Builders of small machine tools and handling axes need a linear guide: a rail bolted to the machine bed and a flanged carriage block that runs along it and carries the table. An axis has two rails with two carriages on each, so table moments reach a carriage mainly as forces. A separate drive moves the table, and the machine limits the travel.

The guide replaces any size 30 guide to ISO 12090. The bed has a 640 mm seat for a 28 mm wide rail, a shoulder with a corner of R1, and M8 screws at 80 mm pitch, 40 mm from the ends, tightened to 30 N·m. The table takes a 90 mm wide block with four M10 screws on 72 x 52 mm.

The guide works in fine chips and coolant mist. Fitters take the carriage off the rail and put it back, and nothing may fall out. Parts that wear against the rail must be changeable without opening the bearing. Grease comes from a gun with a DIN 71412 coupler, 15 mm in diameter, with the carriage on its rail.

The maker is a linear-motion firm with machining, heat treatment, grinding, presswork, and plastic and rubber moulding. It buys castings, forgings, drawn and extruded sections, sintered parts, springs and standard parts.

| Target | Value |
|---|---|
| Volume | 50,000 a year |
| Life at 7 kN mean load per carriage | at least 5,000 km |
| Peak load per carriage, down, up or sideways | 15 kN, static safety at least 2 |
| Stroke on the 640 mm rail | at least 450 mm |
| Speed | up to 1.5 m/s |
| Push by hand, unloaded | at most 30 N |
| Carriage mass | at most 1.5 kg |
| Bed to block top; rail side to block side | 42 and 31 mm, within 0.05 |
| Free height under the carriage | at least 6 mm |
| Temperature | -10 to 70 °C |
| Works cost, rail and carriage | at most €80 |

**Design reasoning**

## What 7 kN and 5,000 km ask for

Ball-guide life is 50 km times the cube of rating over load. For 5,000 km at 7 kN the dynamic rating must reach 7 x 100^(1/3) = 32.5 kN. The peak of 15 kN with a safety of 2 asks for 30 kN static, downward, lifting and sideways. I aim at 35 kN dynamic and 40 kN static.

## Rolling, and coming round again

A plain slide is cheapest. At a friction of 0.1 it drags 700 N under 7 kN, which is about 1 kW of heat at 1.5 m/s. It loses.

Rolling elements in a cage need no return path, but the cage moves half the stroke relative to the carriage. With a 64 mm loaded row and 450 mm of stroke the carriage grows to about 290 mm. At 15 g of steel per millimetre that is over 4 kg. Recirculating balls keep it short.

## Two rows that take every direction

Four rows with two-point contact would roll with less slip and resist roll better. They also need twice the ground grooves and eight turns. The €80 aim decides for two rows in gothic-arch grooves, where each ball can bear at four points, at 45 degrees.

The balls are 6.35 mm. The rows lie 14.5 mm from the middle and 19 mm above the bed. Groove arcs have a radius of 0.52 ball diameters. An 80 mm body has 64 mm of straight raceway, which holds ten balls a row. At 30 kN downward each carries 30,000 / (20 x 0.707) = 2.1 kN; a sideways load uses both contacts of one row and gives the same. I estimate 41 kN dynamic and 54 kN static, still to be tested, and rate the guide lower.

Balls of 5.556 mm would bring the 35 kN down to about 29 kN, as rating follows diameter to the power 1.8 and count to the power 2/3. A 100 mm body would add 0.3 kg and break the mass limit.

## A return path squeezed by the table screws

The M10 holes lie 36 mm from the middle. Under each, a 14 mm round relief clears the sloping flank, and its inner edge is 30 mm from the middle. The return bore has to pass inside it.

A turn of 5.5 mm radius puts the 6.8 mm bore at 25.5 mm and leaves a wall of 1.1 mm. A radius of 6.1 mm would break into the relief and through the side of the 60 mm wide cap. Each circuit has room for a 192.4 mm train of balls. Thirty balls fill 190.5 mm and leave 1.9 mm free, less than one ball.

## Lifting a ball out of the rail

At each end a moulded cap turns the balls round. Its scoop has a 1.5 mm wide tongue that reaches into a 2.2 mm slot at the root of the rail's groove. The pocket's outer wall has a radius of 8.9 mm, so a ball touches it at arccos(5.5 / 5.725) = 16 degrees. The tongue's tip lies 0.14 mm outside the balls' path, so they pass it before they touch.

Acetal suits the sliding balls, and at 100,000 caps a year a mould pays where milling would not. The cap is parted at its inner face, has 0.6 degrees of draft and is cored from behind. A separate return guide forms the inside of each turn, because one moulding could not release both sides of the track.

## Nothing falls out off the rail

A 1.5 mm square wire of 301 spring steel lies along each loaded row and runs free in the rail's slot. Off the rail it leaves gaps of 4.9 mm to the edges of the body's groove, against a 6.35 mm ball. Its stiffness over 104 mm, 48EI/L³, is about 3.4 N/mm, so opening a gap by 1.46 mm at mid-length takes about 5 N. A sheet cage would have to run in the 1 mm between rail and body.

## Steel that is hard where it rolls

The rail is 100Cr6 drawn profile, sawn, drilled and induction hardened, then ground. One section all along suits the drawing and the form wheel. The slot gives that wheel a run-out.

The body is 16MnCr5, drop forged, machined soft, carburised and ground. The 15 degree flanks stay as forged, and three raised pads limit the grinding on top. The raceways fall away by 0.06 mm over the last 8 mm, so that balls take load gradually.

At 30 kN of lift, with no help from the table, the roof carries 15 kN x (21.5 + 14.75) mm = 544 N·m. On a section of 80 x 15.5 mm, with the pull of the legs added, that gives about 180 MPa, against some 600 MPa of core yield. The 1 mm root radius raises it locally; notch stress and fatigue there are still to be worked out.

## Chips out, grease in

Each end has a nitrile lip, 0.2 mm tight on the rail and bonded to a steel plate. TPU strips close the long gaps under the legs against the rail's waist. The rail's ends taper by 1.5 mm at 30 degrees to lead the lips on.

The end seal has two screws. The cap has two more of its own, sunk under the seal, so a worn end seal comes off while the cap stays.

The grease port is 33 mm above the bed. A level 15 mm coupler passes 0.5 mm above the rail. Grease divides in a channel in the cap's inner face and enters that cap's two turns past the return guides; the balls carry it to the other end.

## Bought parts and order of assembly

Balls, M3 screws, an angled nipple, its shim and a port plug are bought. The shim aims the nipple: 0.1 mm on a 0.75 mm pitch turns it 48 degrees.

1. Push the return guides into the caps and the under seals into the legs.
2. Fit both caps with their own screws.
3. Feed the balls, graded for a light preload, through the open raceways.
4. Lay in the wires.
5. Screw on the end seals, whose plates hold the wires' tails.
6. Fit shim, nipple and plug.
7. Slide the carriage from a dummy rail onto the rail.

## Check against the brief

- **Volume:** not shown. Forging, moulding and stamping all suit 50,000 guides a year, but the grinding hours are to be worked out.
- **Interfaces:** met. The foot's 1.2 mm chamfer clears the R1 corner.
- **Life:** 50 x (35 / 7)³ = 6,250 km on the aimed rating; to be tested.
- **Peak load:** at the raceways 40 / 15 gives a safety of 2.7 on the aimed rating; to be tested. This needs a table that ties the carriages together: a lone carriage pushed sideways at its top also takes 15 kN x 23 mm = 345 N·m of roll and falls below 2. At the rail's screws, one M8 clamps with 30 / (0.2 x 0.008) N = 19 kN, 1.25 times the peak if it takes the lift alone. In class 8.8 it would bear only 36.6 mm² x 580 MPa = 21 kN without lasting stretch, 1.4 times the peak. I therefore prescribe class 12.9, which bears 36.6 mm² x 970 MPa = 35.5 kN, 2.4 times the peak. Away from the shoulder the target is missed: by friction a screw holds only about 3 kN, so the bed must clamp the rail's free side, and before release the buyer must say whether it can. Only 1.8 mm of rail stands between a screw's counterbore and the wire slot; its bending under lift must be calculated, and slot or counterbore changed if it is too much. A sideways peak tips the rail by at least 15 kN x (19 - 5) mm = 210 N·m, and one screw holds 19 kN x 12.8 mm = 240 N·m. So lifted or pushed, a screw alone can't keep the rail down at twice the peak: unless its neighbours are shown to share enough, the clamp must also hold the rail down. Whether the bed's threads bear 30 kN, and the rail stays down at the peak, lifted or pushed sideways, is to be tested.
- **Stroke:** met for one carriage on the rail, 526 mm with the lips clear of the end tapers. Missed for two on the same rail: even end to end they leave only 417 mm. They need 450 + 2 x 109 + 5 = 673 mm of rail, so before release the buyer must say whether the bed can take 720 mm, the next length at 80 mm pitch, or whether 417 mm will do.
- **Speed, push and temperature:** to be tested. I expect a push of 5 to 25 N.
- **Carriage mass:** met, about 1.3 kg.
- **Height and side offset:** nominally 42 and 31 mm; the 0.05 mm is to be tested. The body's top, sides and raceways are ground in one holding for it.
- **Free height:** met, 7.5 mm under caps and end seals.
- **Chips and coolant mist:** the seals are to be tested. The rail's eight counterbores lie open and would bring chips under the lips; they need caps, which aren't in the model yet.
- **Nothing lost off the rail:** met for balls left alone; how hard one may be pressed is to be tested.
- **Wearing parts changeable:** met for the end seals, if the carriage stands at the end of a rail or dummy rail. There the nipple can be unscrewed, and the rail's slots keep the wires while the plates are off. Under seals hooked into both caps would come out only with the caps off and the ball circuits open. So each hooks into one cap only, and draws out lengthwise at the rail's end once that cap's end seal is off: its rib is 1.4 mm wide in a 1.5 mm groove, and the strip 1.4 mm thick in slots of 1.5 mm. Whether a new one slides in, and its free end stays put off the rail, is to be tested.
- **Greasing:** met with the nipple level or turned upward. The shims aim it in steps of 48 degrees, so it may point well upward, where a table that overhangs the cap could be in the coupler's way; finer shim steps must then bring it level.
- **Cost:** not costed; to be done before release. Two rows, moulded caps and forged flanks serve it; grinding the crowned raceways works against it.

Two points wait for the buyer's word, and the model has neither: a 720 mm rail and a clamp on the rail's free side.

Some weak spots stay open. The wall beside the return bore is 1.1 mm; carburised from both sides it may harden through and crack, so it must be masked or proved in trials. Rows only 29 mm apart resist roll poorly, so a single carriage should not carry an overhung table. The nipple can be screwed in only off the rail or at its end. The carriage runs only on this rail section, and there are no stops.

design.py (build123d, millimetres) builds the pieces and their assembly, and ends with product, the parts list, where each made piece names the folder of its shop programs. Its other words: bodies: what moves as one, the first standing still; joins: how the copies of a body hold; joints: a tree, each at 0 in the pose drawn; order: each copy with the way it comes from, and how far; show: about six seconds of the product at work; stands: false if it is held, hung or bolted down; mounted: what a wall, door or bench holds; comes_out: pulls right out; part_of: the larger machine; carries: the load of its use; yearly: how many are made in a year; spec: the ratings, loads, sizes and flows of such a product.

FILE: design.py
"""Flanged ball linear guide, size 30: one carriage on two circuits of balls, on a 640 mm rail."""
import math
from build123d import *


SIDES = (1, -1)

# Rail: foot and holes of the size 30 profile rail (ISO 12090), for M8 socket screws
RAIL_L = 640
END_EDGE, END_ANGLE = 1.5, 30  # top and sides taper past the waist at both ends, and lead the seals' lips on
END_L = END_EDGE / math.tan(math.radians(END_ANGLE))
LEAD_IN, LEAD_IN_L = 0.3, 1.5  # a cone in each groove does so for the balls
RAIL_W, RAIL_H = 28, 25
RAIL_EDGE, FOOT_EDGE = 1, 1.2  # the foot clears a corner of R1 at the bed's shoulder
WAIST_Z0, WAIST_Z1, WAIST_DEEP = 5, 12, 0.7
BOLT_PITCH, BOLTS = 80, 8
BOLT_D, BOLT_HEAD_D, BOLT_HEAD_DEEP = 9, 14, 12
SLOT_W, SLOT_Y = 2.2, 8.8  # the retaining wire and the scoops' tongues run free in this slot

# Ball circuits: form-ground gothic arches, four points of contact at 45 degrees.
# The wheel's form follows each arc in short tangents, within 0.003 where a ball bears
# Balls are graded in steps of 0.002 for a light preload; here they just touch
BALL_D, BALLS = 6.35, 30  # number in one circuit
RUN_GAP = 1  # between rail and carriage body
BALL_Y, BALL_Z = (RAIL_W + RUN_GAP) / 2, 19
ROWS = [(side * BALL_Y, BALL_Z) for side in SIDES]
ARC_R = 0.52 * BALL_D
ARC_SHIFT = (ARC_R - BALL_D / 2) * math.sin(math.radians(45))
CROWN, CROWN_L = 0.06, 8  # the carriage's raceways fall away at each end, so that a ball takes its load gradually
MOUTH, MOUTH_L = 0.45, 0.8  # cone at each end of these raceways
RETURN_D = 6.8  # return passage
TURN_R = 5.5
TURN_Y = BALL_Y + TURN_R
RETURN_Y = TURN_Y + TURN_R

# Carriage body: top and holes of the size 30 flange block (ISO 12090)
BODY_L, BODY_W, TOP_Z, LEG_Z = 80, 90, 42, 9
FLANGE_T, FLANGE_EDGE, ROOT_R = 10, 1, 1
FLANK_Y, FLANK_ANGLE, FLANK_R, LEG_EDGE = 39.5, 15, 3, 2  # the root radius is the least that the forging die allows
FLANGE_Z = TOP_Z - FLANGE_T
HEEL_Y = FLANK_Y - (FLANGE_Z - LEG_Z - LEG_EDGE) * math.tan(math.radians(FLANK_ANGLE))
PAD_Y0, PAD_Y1, PAD_STEP = 7, 20.5, 0.5  # two reliefs part the three ground pads
MOUNT_X, MOUNT_Y, MOUNT_D, MOUNT_SINK = 52, 72, 10, 10.6
RELIEF_D, RELIEF_Y, CORNER_R = 14, 37, 0.5  # the reliefs under the holes leave a wall to the return bores
CROWNING = [(-BODY_L / 2, CROWN), (CROWN_L - BODY_L / 2, 0), (BODY_L / 2 - CROWN_L, 0), (BODY_L / 2, CROWN)]
CARRIAGE_X = 8

# End caps and their screws
CAP_L, CAP_W, CAP_Z0, CAP_Z1 = 11.5, 60, 7.5, 38.5
CAP_TOP_EDGE, CAP_LOW_EDGE, CAP_GAP, DRAFT = 2, 1, 0.5, 0.6
WALL, FLOOR, BOSS_D, PORT_BOSS = 2, 3, 6.5, 11  # coring behind the end seal
SCOOP_X, TONGUE_X, TONGUE_W = 4.5, 1.2, 1.5  # the scoop's tongue reaches into the rail's slot and meets the balls first
SCREW_D, SCREW_L, SCREW_HOLE = 3, 20, 3.4
SCREW_Y, SCREW_TOP_Z, SCREW_LOW_Z = 25, 30, 12.5
CAP_SCREW_L, HEAD_SEAT_D, HEAD_SEAT_DEEP = 16, 7.4, 2.4  # the lower pair lies under the seal and holds the cap alone
TAP_DEEP, TAP_DRILL, TAP_DRILL_DEEP = 9, 2.5, 11.5
SEAT_D, SEAT_DEEP, SPIGOT_L, SPIGOT_PLAY, SPIGOT_EDGE = 5.5, 2, 1.5, 0.2, 0.3  # spigots round the upper screws
SCREWS = [(side * SCREW_Y, z) for z in (SCREW_TOP_Z, SCREW_LOW_Z) for side in SIDES]
UPPER, LOWER = SCREWS[:2], SCREWS[2:]

# Grease way: M6 x 0.75 port, channel and the hollow backs of the return guides
PORT_Z, PORT_D, PORT_PITCH, PORT_DEEP, PORT_BORE = 33, 6, 0.75, 9.5, 3  # a coupler of 15 clears the rail
CHANNEL_W, CHANNEL_DEEP, CHANNEL_R = 1.6, 1, 3
GUIDE_R, GUIDE_H, GUIDE_PLAY, GUIDE_TIGHT = 3.4, 9, 0.05, 0.08  # the seat nips the guide's ends until the body shuts it in
OUTLET_Z, OUTLET_W = 2.6, 1

# Retaining wire: square, laid in from the rail's side. It passes behind the scoops and cranks out into the seal plates.
WIRE_T, WIRE_Y, WIRE_ANGLE, WIRE_R, WIRE_TAIL = 1.5, 10, 60, 3, 2
WIRE_PLAY, WIRE_END_PLAY, WIRE_HOLE = 0.05, 0.2, 2.3
WIRE_KNEE = WIRE_R * math.tan(math.radians(WIRE_ANGLE / 2))
WIRE_X1 = CAP_L - WIRE_KNEE  # corners of the crank, from the body's end
WIRE_X0 = WIRE_X1 - (BALL_Y - WIRE_Y) / math.tan(math.radians(WIRE_ANGLE))

# End seal: rubber on a steel plate; screw heads and nipple bear on the plate.
# Its thin lip leans outward and bends on the rail: (x, gap to the rail) at root and tip of each of its faces.
SEAL_T, LIP_X, SQUEEZE = 2, 3, 0.2
PLATE_T, PLATE_RIM, PLATE_GAP, PLATE_CORNER, PLATE_PORT = 0.8, 1, 1.1, 0.8, 6.4
LIP_INSIDE, LIP_OUTSIDE = ((PLATE_T, 0.9), (LIP_X, -SQUEEZE)), ((SEAL_T, 1.6), (LIP_X, 0.15))
TAB_T, TAB_PLAY = 0.8, 0.05  # a tab of the lip fills the rail's slot
HEAD_ROOM, NIPPLE_ROOM = 6.2, 9.4

# Under seal: runs from end seal to end seal in a slot of leg and caps; a rib at one end hooks into the cap there.
# Its lip slants down and bends against the rail's waist.
STRIP_Y, STRIP_Z, STRIP_T, STRIP_PLAY, STRIP_END_PLAY = 20, 11.25, 1.4, 0.1, 0.2
LIP_DROP, LIP_TIP, LIP_BEND, RIB_W, RIB_H, RIB_LEAD = 2.5, 0.7, 0.4, 1.4, 1, 2
STRIP_SLOT = STRIP_T + STRIP_PLAY
LIP_ROOT_Y, LIP_TIP_Y = RAIL_W / 2 + CAP_GAP, RAIL_W / 2 - WAIST_DEEP - LIP_BEND

# Grease nipple with the cone head of DIN 71412, and the plug of the other port
NIPPLE_THREAD, NIPPLE_AF, NIPPLE_HEX, NIPPLE_BODY_D, NIPPLE_L = 8, 8, 3.5, 7.6, 10
NIPPLE_ANGLE, NIPPLE_KNEE, NIPPLE_NECK, NIPPLE_HEAD_D, NIPPLE_BORE = 67.5, 6, 4.5, 6.5, 2.5
SHIM_D, SHIM_BORE, SHIM_T = 9, 6.1, 0.5  # chosen from 0.2 to 0.9 to aim the tight nipple, 48 degrees for each 0.1
PLUG_L, PLUG_AF = 10, 3  # its flat point shuts on the port's floor

UP, INWARD = (Align.CENTER, Align.MIN), (Align.CENTER, Align.MAX, Align.CENTER)


def raceway(root, stock=0):
    """Gothic arch round the ball, its root toward the rail (-1) or the leg (+1)."""
    with BuildSketch() as arch:
        with Locations((BALL_Y - root * ARC_SHIFT, BALL_Z + ARC_SHIFT)):
            Circle(ARC_R - stock)
        with Locations((BALL_Y - root * ARC_SHIFT, BALL_Z - ARC_SHIFT)):
            Circle(ARC_R - stock, mode=Mode.INTERSECT)
    return arch.sketch


def rail_outline(stock=0):
    """The rail's section without its grooves; stock stands on the faces that are ground."""
    side, waist = RAIL_W / 2 + stock, RAIL_W / 2 - WAIST_DEEP
    foot_edge, top_edge, step = FOOT_EDGE + 2 * stock, RAIL_EDGE + 2 * stock, WAIST_DEEP + stock
    foot, top = -stock, RAIL_H + stock
    half = [(side - foot_edge, foot), (side, foot + foot_edge), (side, WAIST_Z0 - stock), (waist, WAIST_Z0 - stock + step),
            (waist, WAIST_Z1 + stock - step), (side, WAIST_Z1 + stock), (side, top - top_edge), (side - top_edge, top)]
    with BuildSketch() as outline:
        Polygon(*half, *[(-y, z) for y, z in reversed(half)], align=None)
    return outline.sketch


def wire_slots(play=0):
    with BuildSketch() as slots:
        with Locations(*ROWS):
            RectangleRounded(2 * (BALL_Y - SLOT_Y - play), SLOT_W - 2 * play, CORNER_R)
    return slots.sketch


def rail_section(stock=0):
    groove = raceway(-1, stock)
    with BuildSketch() as section:
        add(rail_outline(stock))
        add([groove, groove.mirror(Plane.YZ)], mode=Mode.SUBTRACT)
        add(wire_slots(), mode=Mode.SUBTRACT)
    return section.sketch


def make_rail():
    with BuildPart() as rail:
        with BuildSketch(Plane.YZ):
            add(rail_section())
        extrude(amount=RAIL_L / 2, both=True)
        with BuildPart(mode=Mode.INTERSECT):
            for x, edge in ((0, -END_EDGE), (RAIL_L / 2 - 2 * END_L, -END_EDGE), (RAIL_L / 2, END_EDGE)):
                with BuildSketch(Plane.YZ.offset(x)):
                    Rectangle(RAIL_W - 2 * edge, 2 * (RAIL_H - edge))
            loft(ruled=True)
            mirror(about=Plane.YZ)
        with PolarLocations(0, 2), Locations(Plane.YZ.offset(RAIL_L / 2 - LEAD_IN_L)):
            with Locations(*ROWS):
                Cone(BALL_D / 2 - LEAD_IN, BALL_D / 2 + LEAD_IN, 2 * LEAD_IN_L, mode=Mode.SUBTRACT)
        with Locations((0, 0, RAIL_H)), GridLocations(BOLT_PITCH, 0, BOLTS, 1):
            CounterBoreHole(BOLT_D / 2, BOLT_HEAD_D / 2, BOLT_HEAD_DEEP)
    return rail.part


def crowned_raceway():
    """One raceway of the carriage, with the cones at its mouths."""
    with BuildPart() as groove:
        for x, fall in CROWNING:
            with BuildSketch(Plane.YZ.offset(x)), Locations((fall, 0)):
                add(raceway(1))
        loft(ruled=True)
        for end in SIDES:
            with Locations(Plane((end * (BODY_L / 2 - MOUTH_L), BALL_Y, BALL_Z), z_dir=(end, 0, 0))):
                Cone(BALL_D / 2 - MOUTH, BALL_D / 2 + MOUTH, 2 * MOUTH_L)
    return groove.part


def body_section():
    side, inner, roof = BODY_W / 2, RAIL_W / 2 + RUN_GAP, RAIL_H + RUN_GAP
    with BuildSketch() as section:
        Polygon((0, roof), (inner, roof), (inner, LEG_Z), (HEEL_Y - LEG_EDGE, LEG_Z),
                (HEEL_Y, LEG_Z + LEG_EDGE), (FLANK_Y, FLANGE_Z), (side, FLANGE_Z),
                (side, TOP_Z - FLANGE_EDGE), (side - FLANGE_EDGE, TOP_Z), (0, TOP_Z), align=None)
        fillet(section.vertices().sort_by_distance((inner, roof))[0], ROOT_R)
        fillet(section.vertices().sort_by_distance((FLANK_Y, FLANGE_Z))[0], FLANK_R)
        with Locations((PAD_Y0, TOP_Z - PAD_STEP)):
            RectangleRounded(PAD_Y1 - PAD_Y0, FLANGE_T, CORNER_R, align=Align.MIN, mode=Mode.SUBTRACT)
        mirror(about=Plane.YZ)
        with Locations((0, STRIP_Z)):
            Rectangle(2 * STRIP_Y, STRIP_SLOT, mode=Mode.SUBTRACT)
    return section.sketch


def make_carriage_body():
    with BuildPart() as body:
        with BuildSketch(Plane.YZ):
            add(body_section())
            with Locations((0, BALL_Z)), GridLocations(2 * RETURN_Y, 0, 2, 1):
                Circle(RETURN_D / 2, mode=Mode.SUBTRACT)
        extrude(amount=BODY_L / 2, both=True)
        with PolarLocations(0, 2):
            add(crowned_raceway(), mode=Mode.SUBTRACT)
        with BuildPart(mode=Mode.SUBTRACT) as reliefs:
            with BuildSketch(), GridLocations(MOUNT_X, 2 * RELIEF_Y, 2, 2):
                Circle(RELIEF_D / 2)
            extrude(amount=FLANGE_Z)
            fillet(reliefs.edges().group_by(Axis.Z)[-1], CORNER_R)
        with Locations((0, 0, TOP_Z)), GridLocations(MOUNT_X, MOUNT_Y, 2, 2):
            CounterSinkHole(MOUNT_D / 2, MOUNT_SINK / 2, counter_sink_angle=90)
        for turn in (0, 180):
            with Locations(Rot(0, 0, turn) * Plane.YZ.offset(BODY_L / 2).location):
                with Locations(*SCREWS):
                    Hole(SCREW_D / 2, TAP_DEEP)
                    Hole(TAP_DRILL / 2, TAP_DRILL_DEEP)
                with Locations(*UPPER):
                    Hole(SEAT_D / 2, SEAT_DEEP)
    return body.part


def end_outline():
    """Outside of end cap and end seal."""
    with BuildSketch() as outline:
        with Locations((0, CAP_Z0)):
            Rectangle(CAP_W, CAP_Z1 - CAP_Z0, align=UP)
        chamfer(outline.vertices().group_by(Axis.Y)[-1], CAP_TOP_EDGE)
        chamfer(outline.vertices().group_by(Axis.Y)[0], CAP_LOW_EDGE)
    return outline.sketch


def rail_opening(gap):
    """Room for the rail, with a nose left in each raceway."""
    with BuildSketch() as opening:
        Rectangle(RAIL_W + 2 * gap, RAIL_H + gap, align=UP)
        fillet(opening.vertices().group_by(Axis.Y)[-1], RAIL_EDGE + gap)
        with Locations((0, BALL_Z)), GridLocations(2 * TURN_Y, 0, 2, 1):
            SlotCenterToCenter(2 * TURN_R, BALL_D - 2 * gap, mode=Mode.SUBTRACT)
    return opening.sketch


def turn_disc(wall=0):
    """The disc whose rim the balls sweep in a turn, or the wall round it."""
    with BuildPart() as disc:
        with BuildSketch(Plane.XZ):
            SlotCenterToCenter(2 * TURN_R, RETURN_D + 2 * wall)
            split(bisect_by=Plane.YZ, keep=Keep.BOTTOM)
        revolve(axis=Axis.Z)
    return disc.part


def cap_tracks():
    """All that is sunk into the cap's inner face."""
    with BuildPart() as tracks:
        with Locations((0, TURN_Y, BALL_Z)):  # turn, and the seat of its return guide
            add(turn_disc())
            Cylinder(GUIDE_R + GUIDE_PLAY, GUIDE_H - GUIDE_TIGHT)
        with Locations((0, BALL_Y + CAP_GAP, BALL_Z)):  # the scoop is cut back on each side of its tongue
            Box(2 * SCOOP_X, TURN_R, BALL_D - CAP_GAP, align=INWARD)
        with BuildSketch(Plane.YZ):  # grease channel
            with BuildLine():
                FilletPolyline((0, PORT_Z), (TURN_Y, PORT_Z), (TURN_Y, BALL_Z), radius=CHANNEL_R)
            trace(line_width=CHANNEL_W)
        extrude(amount=CHANNEL_DEEP, both=True)
        mirror(about=Plane.XZ)
    return tracks.part


def scoop_tongue():
    """It lies on the wire, and its face carries the turn's outer wall back to the straight row."""
    with BuildPart() as tongue:
        with Locations((TONGUE_X, WIRE_Y + WIRE_T / 2 + WIRE_PLAY, BALL_Z - TONGUE_W / 2)):
            Box(WIRE_X1 - TONGUE_X, BALL_D / 2, TONGUE_W, align=Align.MIN)
        with Locations((0, TURN_Y, BALL_Z)):
            add(turn_disc(), mode=Mode.SUBTRACT)
    return tongue.part


def wire_bed():
    """The wire's slot behind a scoop, open to the rail and to the seal."""
    with BuildPart() as bed:
        with BuildSketch(Plane.XY.offset(BALL_Z)):
            with BuildLine():
                FilletPolyline((0, WIRE_Y), (WIRE_X0 - WIRE_END_PLAY, WIRE_Y), (WIRE_X1 - WIRE_END_PLAY, BALL_Y), (CAP_L, BALL_Y), radius=WIRE_R)
                Polyline((CAP_L, BALL_Y), (2 * CAP_L, BALL_Y), (2 * CAP_L, 0), (0, 0), (0, WIRE_Y))
            make_face()
            offset(amount=WIRE_T / 2 + WIRE_PLAY)
        extrude(amount=WIRE_T / 2 + WIRE_PLAY, both=True)
    return bed.part


def cap_coring():
    """One of the two hollows that keep the cap's walls even."""
    inner, outer = RAIL_W / 2 + CAP_GAP + WALL, CAP_W / 2 - WALL
    port, boss = PORT_BOSS / 2, SCREW_Y - BOSS_D / 2
    roof, top = RAIL_H + CAP_GAP + WALL, CAP_Z1 - WALL
    sill, under, over = SCREW_LOW_Z + (HEAD_SEAT_D + WALL) / 2, SCREW_TOP_Z - BOSS_D / 2, SCREW_TOP_Z + BOSS_D / 2
    sole, seat = STRIP_Z + STRIP_SLOT / 2 + WALL, SCREW_Y - (HEAD_SEAT_D + WALL) / 2
    with BuildPart() as coring:
        with BuildSketch(Plane.YZ.offset(CAP_L)) as mouth:
            Polygon((port, roof), (inner, roof), (inner, sole), (seat, sole), (seat, sill), (outer, sill),
                    (outer, under), (boss, under), (boss, over), (outer, over), (outer, top), (port, top), align=None)
            fillet(mouth.vertices(), WALL / 2)
        extrude(amount=FLOOR - CAP_L)
        draft(coring.faces().filter_by(Axis.X, reverse=True), Plane.YZ.offset(CAP_L), -DRAFT)
        fillet(coring.edges().group_by(Axis.X)[0], CORNER_R)
        with Locations((0, TURN_Y, BALL_Z)):
            add(turn_disc(WALL), mode=Mode.SUBTRACT)
            Box(2 * (GUIDE_R + WALL), 2 * GUIDE_R + WALL, GUIDE_H + 3 * WALL, mode=Mode.SUBTRACT)
    return coring.part


def make_end_cap():
    pin = SPIGOT_L + CAP_L
    with BuildPart() as cap:
        with BuildSketch(Plane.YZ):
            add(end_outline())
            add(rail_opening(CAP_GAP), mode=Mode.SUBTRACT)
            with Locations((0, STRIP_Z)):  # the under seals' slots, and the grooves for their ribs
                Rectangle(2 * STRIP_Y + STRIP_PLAY, STRIP_SLOT, mode=Mode.SUBTRACT)
                with Locations((0, -RIB_H)), GridLocations(2 * STRIP_Y - RIB_W, 0, 2, 1):
                    Rectangle(RIB_W + STRIP_PLAY, STRIP_SLOT, mode=Mode.SUBTRACT)
        extrude(amount=CAP_L)
        draft(cap.faces().filter_by(Axis.X, reverse=True), Plane.YZ, DRAFT)
        with BuildSketch(Plane.YZ), Locations(*UPPER):
            Circle((SEAT_D - SPIGOT_PLAY) / 2)
        extrude(amount=-SPIGOT_L)
        chamfer(cap.edges().group_by(Axis.X)[0], SPIGOT_EDGE)
        add(cap_tracks(), mode=Mode.SUBTRACT)
        for feature, mode in ((scoop_tongue(), Mode.ADD), (wire_bed(), Mode.SUBTRACT), (cap_coring(), Mode.SUBTRACT)):
            add([feature, feature.mirror(Plane.XZ)], mode=mode)
        with BuildSketch(Plane.YZ.offset(CAP_L)), Locations(*LOWER):
            Circle(HEAD_SEAT_D / 2)
        extrude(amount=-HEAD_SEAT_DEEP, mode=Mode.SUBTRACT)
        with Locations(Plane.YZ.offset((CAP_L - SPIGOT_L) / 2)), Locations(*SCREWS):
            Cone(SCREW_HOLE / 2, SCREW_HOLE / 2 + pin * math.tan(math.radians(DRAFT)), pin, mode=Mode.SUBTRACT)
        with Locations(Plane.YZ.offset(CAP_L)), Locations((0, PORT_Z)):
            CounterBoreHole(PORT_BORE / 2, PORT_D / 2, PORT_DEEP)
    return cap.part


def guide_channels():
    """Grease runs down the guide's back and out to both sides; either end may be up."""
    with BuildPart() as channels:
        with BuildSketch(Plane.YZ), Locations((0, OUTLET_Z)):
            Rectangle(CHANNEL_W, GUIDE_H / 2 - OUTLET_Z, align=UP)
            Rectangle(2 * GUIDE_R, OUTLET_W)
        extrude(amount=CHANNEL_DEEP)
        mirror(about=Plane.XY)
    return channels.part


def make_return_guide():
    with BuildPart() as guide:
        Cylinder(GUIDE_R, GUIDE_H)
        Torus(TURN_R, RETURN_D / 2, mode=Mode.SUBTRACT)
        split(bisect_by=Plane.YZ)
        add(guide_channels(), mode=Mode.SUBTRACT)
    return guide.part


def make_retaining_wire():
    end = BODY_L / 2
    with BuildPart() as wire:
        with BuildLine() as path:
            FilletPolyline((0, WIRE_Y), (end + WIRE_X0, WIRE_Y), (end + WIRE_X1, BALL_Y), (end + CAP_L + WIRE_TAIL, BALL_Y), radius=WIRE_R)
        with BuildSketch(Plane.YZ), Locations((WIRE_Y, 0)):
            Rectangle(WIRE_T, WIRE_T)
        sweep(path=path.line)
        mirror(about=Plane.YZ)
    return wire.part


def plate_outline():
    with BuildSketch() as outline:
        add(end_outline())
        offset(amount=-PLATE_RIM, kind=Kind.INTERSECTION)
        add(rail_opening(PLATE_GAP), mode=Mode.SUBTRACT)
        fillet(outline.vertices().group_by(Axis.Y)[0], PLATE_CORNER)
    return outline.sketch


def make_seal_plate():
    with BuildPart() as plate:
        with BuildSketch(Plane.YZ):
            add(plate_outline())
            with Locations(*UPPER):
                Circle(SCREW_HOLE / 2, mode=Mode.SUBTRACT)
            with Locations(*ROWS):
                Circle(WIRE_HOLE / 2, mode=Mode.SUBTRACT)
            with Locations((0, PORT_Z)):
                Circle(PLATE_PORT / 2, mode=Mode.SUBTRACT)
        extrude(amount=PLATE_T)
    return plate.part


def lip_funnel(root, tip):
    """The room inside one face of the lip: the rail's outline and grooves, closing in from root to tip."""
    (x0, gap0), (x1, gap1) = root, tip
    with BuildPart() as funnel:
        for x, gap in (root, tip):
            with BuildSketch(Plane.YZ.offset(x)):
                offset(rail_outline(), gap, kind=Kind.INTERSECTION)
        loft(ruled=True)
        with Locations(Plane.YZ.offset((x0 + x1) / 2)), Locations(*ROWS):
            Cone(BALL_D / 2 - gap0, BALL_D / 2 - gap1, x1 - x0, mode=Mode.SUBTRACT)
    return funnel.part


def seal_hollow():
    """All that is sunk into the seal's back: the room inside the lip, the plate's bed, and snug holes for the wires' tails."""
    with BuildPart() as hollow:
        add(lip_funnel(*LIP_INSIDE))
        with BuildSketch(Plane.YZ.offset(LIP_X)):  # the tabs stay
            add(wire_slots(TAB_PLAY))
        extrude(amount=-TAB_T, mode=Mode.SUBTRACT)
        with BuildSketch(Plane.YZ):
            add([plate_outline(), rail_opening(PLATE_GAP)])
        extrude(amount=PLATE_T)
        with BuildSketch(Plane.YZ), Locations(*ROWS):
            Rectangle(WIRE_T, WIRE_T)
        extrude(amount=SEAL_T)
    return hollow.part


def make_end_seal():
    with BuildPart() as seal:
        add(lip_funnel(*LIP_OUTSIDE))
        split(bisect_by=Plane.XY.offset(CAP_Z0))
        with BuildSketch(Plane.YZ):
            add(end_outline())
            with Locations(*UPPER):
                Circle(HEAD_ROOM / 2, mode=Mode.SUBTRACT)
            with Locations((0, PORT_Z)):
                Circle(NIPPLE_ROOM / 2, mode=Mode.SUBTRACT)
        extrude(amount=SEAL_T)
        add(seal_hollow(), mode=Mode.SUBTRACT)
    return seal.part


def make_under_seal():
    top, cap_end = STRIP_T / 2, BODY_L / 2 + CAP_L
    rib_start, rib_end = BODY_L / 2 + STRIP_END_PLAY, cap_end - STRIP_END_PLAY
    with BuildPart() as strip:
        with BuildSketch(Plane.YZ):
            Polygon((STRIP_Y, top), (LIP_ROOT_Y, top), (LIP_TIP_Y, -LIP_DROP), (LIP_TIP_Y + LIP_TIP, -LIP_DROP),
                    (LIP_ROOT_Y, -top), (STRIP_Y, -top), align=None)
        extrude(amount=cap_end + PLATE_T)
        with BuildSketch(Plane.XZ.offset(-STRIP_Y)):  # the end clears the seal plate, and its wedge leads into the cap
            Polygon((rib_end, top), (rib_end, 0), (rib_end - RIB_LEAD, -top - RIB_H), (cap_end + SEAL_T, -top - RIB_H), (cap_end + SEAL_T, top), align=None)
        extrude(amount=STRIP_Y - RAIL_W / 2 - PLATE_GAP + STRIP_PLAY, mode=Mode.SUBTRACT)
        mirror(about=Plane.YZ)
        with BuildSketch(Plane.XZ.offset(-STRIP_Y)):  # a rib at this end only, so that the strip draws out lengthwise here
            Polygon((rib_start, 0), (rib_start, -top - RIB_H), (rib_end - RIB_LEAD, -top - RIB_H), (rib_end, 0), align=None)
        extrude(amount=RIB_W)
    return strip.part


def make_ball():
    with BuildPart() as ball:
        Sphere(BALL_D / 2)
    return ball.part


def make_screw(length=SCREW_L):
    """ISO 7380 M3 button head."""
    head_d, head_h, rim, socket_af = 5.7, 1.65, 0.25, 2
    with BuildPart() as screw:
        with BuildSketch(Plane.XZ):
            with BuildLine():
                Polyline((head_d / 2, rim), (head_d / 2, 0), (SCREW_D / 2, 0), (SCREW_D / 2, -length),
                         (0, -length), (0, head_h), (1.2, head_h))
                RadiusArc((1.2, head_h), (head_d / 2, rim), SCREW_D)
            make_face()
        revolve(axis=Axis.Z)
        with BuildSketch(Plane.XY.offset(head_h)):
            RegularPolygon(socket_af / 2, 6, major_radius=False)
        extrude(amount=-1.1, mode=Mode.SUBTRACT)
    return screw.part


def make_cap_screw():
    """ISO 7380-2 M3 button head, whose collar spreads the load on the acetal."""
    collar_d, collar_h = 6.9, 0.7
    with BuildPart() as screw:
        add(make_screw(CAP_SCREW_L))
        with BuildSketch():
            Circle(collar_d / 2)
            Circle(SCREW_D / 2, mode=Mode.SUBTRACT)
        extrude(amount=collar_h)
    return screw.part


def make_nipple_shim():
    with BuildPart() as shim:
        with BuildSketch():
            Circle(SHIM_D / 2)
            Circle(SHIM_BORE / 2, mode=Mode.SUBTRACT)
        extrude(amount=SHIM_T)
    return shim.part


def make_grease_nipple():
    knee = Pos(0, 0, NIPPLE_KNEE) * Rot(0, NIPPLE_ANGLE, 0)
    neck, bead, length = NIPPLE_NECK, NIPPLE_HEAD_D / 2, NIPPLE_NECK + 7
    with BuildPart() as nipple:
        with BuildSketch():
            Circle(NIPPLE_BODY_D / 2)
        extrude(amount=NIPPLE_L)
        chamfer(nipple.edges().sort_by(Axis.Z)[-1], 1)
        with BuildSketch():
            RegularPolygon(NIPPLE_AF / 2, 6, major_radius=False, rotation=30)
        extrude(amount=NIPPLE_HEX)
        with BuildSketch():
            Circle(PORT_D / 2)
        extrude(amount=-NIPPLE_THREAD)
        with BuildSketch(knee * Plane.XZ.location):
            Polygon((0, 0), (3, 0), (3, neck), (2.4, neck + 1), (2.4, neck + 2.3), (bead, neck + 3.3),
                    (bead, neck + 4.4), (1.6, length), (1, length), (1, length - 0.5), (0, length - 0.5), align=None)
        revolve(axis=Axis.Z.located(knee))
        with Locations(knee * Pos(0, 0, length - 0.9)):
            Sphere(0.9)  # check ball
        with Locations((0, 0, -NIPPLE_THREAD)):
            Hole(NIPPLE_BORE / 2, NIPPLE_THREAD + NIPPLE_KNEE)
    return nipple.part


def make_port_plug():
    with BuildPart() as plug:
        Cylinder(PORT_D / 2, PLUG_L, align=(Align.CENTER, Align.CENTER, Align.MAX))
        chamfer(plug.edges().filter_by(GeomType.CIRCLE), 0.5)
        with BuildSketch():
            RegularPolygon(PLUG_AF / 2, 6, major_radius=False)
        extrude(amount=-PLUG_AF, mode=Mode.SUBTRACT)
    return plug.part


TURN_L = math.pi * BALL_D / (2 * math.asin(BALL_D / 2 / TURN_R))  # length of ball train that a turn holds
LAP = 2 * (BODY_L + TURN_L)
TRAIN = [(side, (n + 0.5) * LAP / BALLS) for side in SIDES for n in range(BALLS)]


def spot(side, s):
    """Where a ball lies that is s along its circuit: loaded row from the rear, front turn, return bore, rear turn."""
    back, s = divmod(s, LAP / 2)
    angle, way = math.pi * max(s - BODY_L, 0) / TURN_L, -1 if back else 1
    x, y = BODY_L / 2 - min(s, BODY_L) - TURN_R * math.sin(angle), -TURN_R * math.cos(angle)
    return Vector(way * x, side * (TURN_Y + way * y), BALL_Z)


if __name__ == "__main__":
    carriage = Pos(CARRIAGE_X, 0, 0)
    halves = [carriage, carriage * Rot(0, 0, 180)]
    ends = [half * Pos(BODY_L / 2, 0, 0) for half in reversed(halves)]  # front, rear
    seats = [end * Pos(CAP_L, 0, 0) for end in ends]
    faces = [seat * Plane.YZ.offset(PLATE_T).location for seat in seats]
    cap, guide, wire, strip = make_end_cap(), make_return_guide(), make_retaining_wire(), make_under_seal()
    plate, seal, ball, screw, cap_screw = make_seal_plate(), make_end_seal(), make_ball(), make_screw(), make_cap_screw()
    assembly = Compound(children=[
        Location() * make_rail(),  # Rail-1
        carriage * make_carriage_body(),  # Carriage body-1
        *[end * cap for end in ends],  # End cap
        *[end * Pos(0, side * TURN_Y, BALL_Z) * guide for end in ends for side in SIDES],  # Return guide
        *[half * Pos(0, 0, BALL_Z) * wire for half in halves],  # Retaining wire
        *[half * Pos(0, 0, STRIP_Z) * strip for half in halves],  # Under seal
        *[seat * plate for seat in seats],  # Seal plate
        *[seat * seal for seat in seats],  # End seal
        *[face * Pos(y, z) * screw for face in faces for y, z in UPPER],  # Screw
        *[face * Pos(y, z, -PLATE_T - HEAD_SEAT_DEEP) * cap_screw for face in faces for y, z in LOWER],  # Cap screw
        faces[0] * Pos(0, PORT_Z) * make_nipple_shim(),  # Nipple shim-1
        faces[0] * Pos(0, PORT_Z, SHIM_T) * make_grease_nipple(),  # Grease nipple-1
        faces[1] * Pos(0, PORT_Z, PLUG_L - PORT_DEEP - PLATE_T) * make_port_plug(),  # Port plug-1
        *[carriage * Pos(spot(side, s)) * ball for side, s in TRAIN],  # Ball
    ])


def copies(piece, first, last):
    return [f"{piece}-{n}" for n in range(first, last + 1)]


def feed(n):
    """The step that lays a ball in the open raceway and pushes it round the circuit to its place."""
    side, s = TRAIN[n - 1]
    start = BODY_L - CROWN_L
    bends = [half + BODY_L + TURN_L * k / 6 for half in (LAP / 2, 0) for k in range(6, -1, -1)]
    way = [spot(side, s), *[spot(side, at) for at in (*bends, start) if at < s]]
    return {"put": [f"Ball-{n}"], "path": [list(b - a) for a, b in zip(way, way[1:])] + [[0, -side * BALL_D, 0], [0, 0, -BALL_Z]]}


def thread(male, d, pitch, start, end):
    return {"male": male, "d": d, "pitch": pitch, "from": start, "to": end}


def put(names, way, travel):
    return {"put": names, "from": [way, 0, 0], "travel": travel}


FRONT, REAR = -1, 1
DYNAMIC_RATING, STATIC_RATING = 35000, 40000
STROKE = RAIL_L - BODY_L - 2 * (CAP_L + LIP_X)

product = {
    "name": "Flanged ball linear guide, size 30",
    "yearly": 50000,
    "pieces": {
        "Rail": {"folder": "rail", "material": "bearing steel 100Cr6", "finish": "ground steel"},
        "Carriage body": {"folder": "carriage_body", "material": "case-hardening steel 16MnCr5", "finish": "ground steel"},
        "End cap": {"folder": "end_cap", "material": "acetal (POM)", "finish": "#46517f plastic",
                    "threads": [thread(False, PORT_D, PORT_PITCH, [CAP_L, 0, PORT_Z], [CAP_L - PORT_DEEP, 0, PORT_Z])]},
        "Return guide": {"folder": "return_guide", "material": "acetal (POM)", "finish": "#46517f plastic"},
        "Retaining wire": {"folder": "retaining_wire", "material": "stainless spring steel 301", "finish": "stainless steel"},
        "Under seal": {"folder": "under_seal", "material": "TPU", "finish": "black rubber"},
        "Seal plate": {"folder": "seal_plate", "material": "steel DC01", "finish": "blackened steel"},  # phosphated
        "End seal": {"folder": "end_seal", "material": "rubber NBR", "finish": "#2c2d4c plastic"},  # dark blue rubber
        # Both kinds are tightened to 0.2 N m on the acetal and held by thread-locker, which is not listed
        "Screw": {"bought": f"ISO7380 M{SCREW_D}x{SCREW_L}", "finish": "blackened steel"},
        "Cap screw": {"bought": f"button head screw with collar, ISO 7380-2 M{SCREW_D}x{CAP_SCREW_L}", "material": "steel",
                      "finish": "blackened steel", "grams": 1,
                      "threads": [thread(True, SCREW_D, SCREW_D - TAP_DRILL, [0, 0, -CAP_SCREW_L], [0, 0, 0])]},
        "Nipple shim": {"bought": f"shim washer {SHIM_BORE} x {SHIM_D} x {SHIM_T}", "material": "steel", "finish": "steel", "grams": 0.1},
        "Grease nipple": {"bought": "grease nipple M6x0.75, 67.5 degrees, head DIN 71412", "material": "zinc steel",
                          "finish": "zinc steel", "grams": 6,
                          "threads": [thread(True, PORT_D, PORT_PITCH, [0, 0, -NIPPLE_THREAD], [0, 0, 0])]},
        "Port plug": {"bought": f"socket set screw M{PORT_D}x{PORT_PITCH} x {PLUG_L}, flat point", "material": "steel",
                      "finish": "blackened steel", "grams": 1.5,
                      "threads": [thread(True, PORT_D, PORT_PITCH, [0, 0, -PLUG_L], [0, 0, 0])]},
        # The circuits are packed with lithium grease, which is not drawn
        "Ball": {"bought": f"BALL {BALL_D}"},
    },
    "bodies": {
        "rail": ["Rail-1"],
        "carriage": ["Carriage body-1", "Grease nipple-1", "Nipple shim-1", "Port plug-1", *copies("Return guide", 1, 4),
                     *copies("Screw", 1, 4), *copies("Cap screw", 1, 4), *copies("Ball", 1, len(TRAIN)),
                     *[f"{piece}-{n}" for piece in ("End cap", "Retaining wire", "Under seal", "Seal plate", "End seal") for n in (1, 2)]],
    },
    "joins": [[f"End seal-{n}", f"Seal plate-{n}", "overmould"] for n in (1, 2)],
    # The guide has no stops of its own: the carriage runs off either end onto a dummy rail
    "joints": [{"name": "travel", "type": "slide", "on": "rail", "moves": "carriage", "at": [CARRIAGE_X, 0, BALL_Z],
                "axis": [1, 0, 0], "range": [-STROKE / 2 - CARRIAGE_X, STROKE / 2 - CARRIAGE_X], "comes_out": True}],
    "order": [
        {"group": "front cap", "steps": [{"put": ["End cap-1"]}, put(copies("Return guide", 1, 2), REAR, 15)]},
        {"group": "rear cap", "steps": [{"put": ["End cap-2"]}, put(copies("Return guide", 3, 4), FRONT, 15)]},
        # Rubber and plate are bonded in the mould, not put together by hand
        {"group": "front seal", "steps": [{"put": ["Seal plate-1"]}, put(["End seal-1"], FRONT, 5)]},
        {"group": "rear seal", "steps": [{"put": ["Seal plate-2"]}, put(["End seal-2"], REAR, 5)]},
        {"group": "carriage", "steps": [
            {"put": ["Carriage body-1"]},
            *[{"put": [f"Under seal-{n}"], "path": [[0, -side * 10, 0], [0, 0, -15]]} for n, side in enumerate(SIDES, 1)],
            put(["@front cap"], FRONT, 20), put(copies("Cap screw", 1, 2), FRONT, 25),
            put(["@rear cap"], REAR, 20), put(copies("Cap screw", 3, 4), REAR, 25),
            *[feed(n) for n in range(len(TRAIN), 0, -1)],
            *[{"put": [f"Retaining wire-{n}"], "path": [[0, -side * 8, 0], [0, 0, -BALL_Z]]} for n, side in enumerate(SIDES, 1)],
            put(["@front seal"], FRONT, 15), put(copies("Screw", 1, 2), FRONT, 25),
            put(["@rear seal"], REAR, 15), put(copies("Screw", 3, 4), REAR, 25),
            put(["Nipple shim-1"], FRONT, 15), put(["Grease nipple-1"], FRONT, 15), put(["Port plug-1"], REAR, 15)]},
        {"put": ["Rail-1"]},
        # It slides over from a dummy rail, which is not drawn
        put(["@carriage"], REAR, RAIL_L / 2 + BODY_L),
    ],
    "show": [{"move": {"travel": 230}, "seconds": 1.5}, {"move": {"travel": -230}, "seconds": 3}, {"move": {"travel": 0}, "seconds": 1.5}],
    "stands": False,
    "mounted": ["Rail-1"],  # by the machine's own M8 screws, class 12.9
    "part_of": "machine tool axis",
    "carries": [{"on": ["Carriage body-1"], "newtons": DYNAMIC_RATING}],
    "spec": {"size": [RAIL_L, BODY_W, TOP_Z], "grams": 4400,
             "mates": [["Rail-1", "rail 30"], ["Rail-1", "rail 30 foot"],
                       ["Carriage body-1", "flange block 30"], ["Carriage body-1", "flange block 30 top"]],
             "loads": [{"on": "Carriage body-1", "newtons": STATIC_RATING, "way": way, "at": [CARRIAGE_X, 0, TOP_Z]}
                       for way in ([0, 0, -1], [0, 0, 1], [0, 1, 0])]},
}
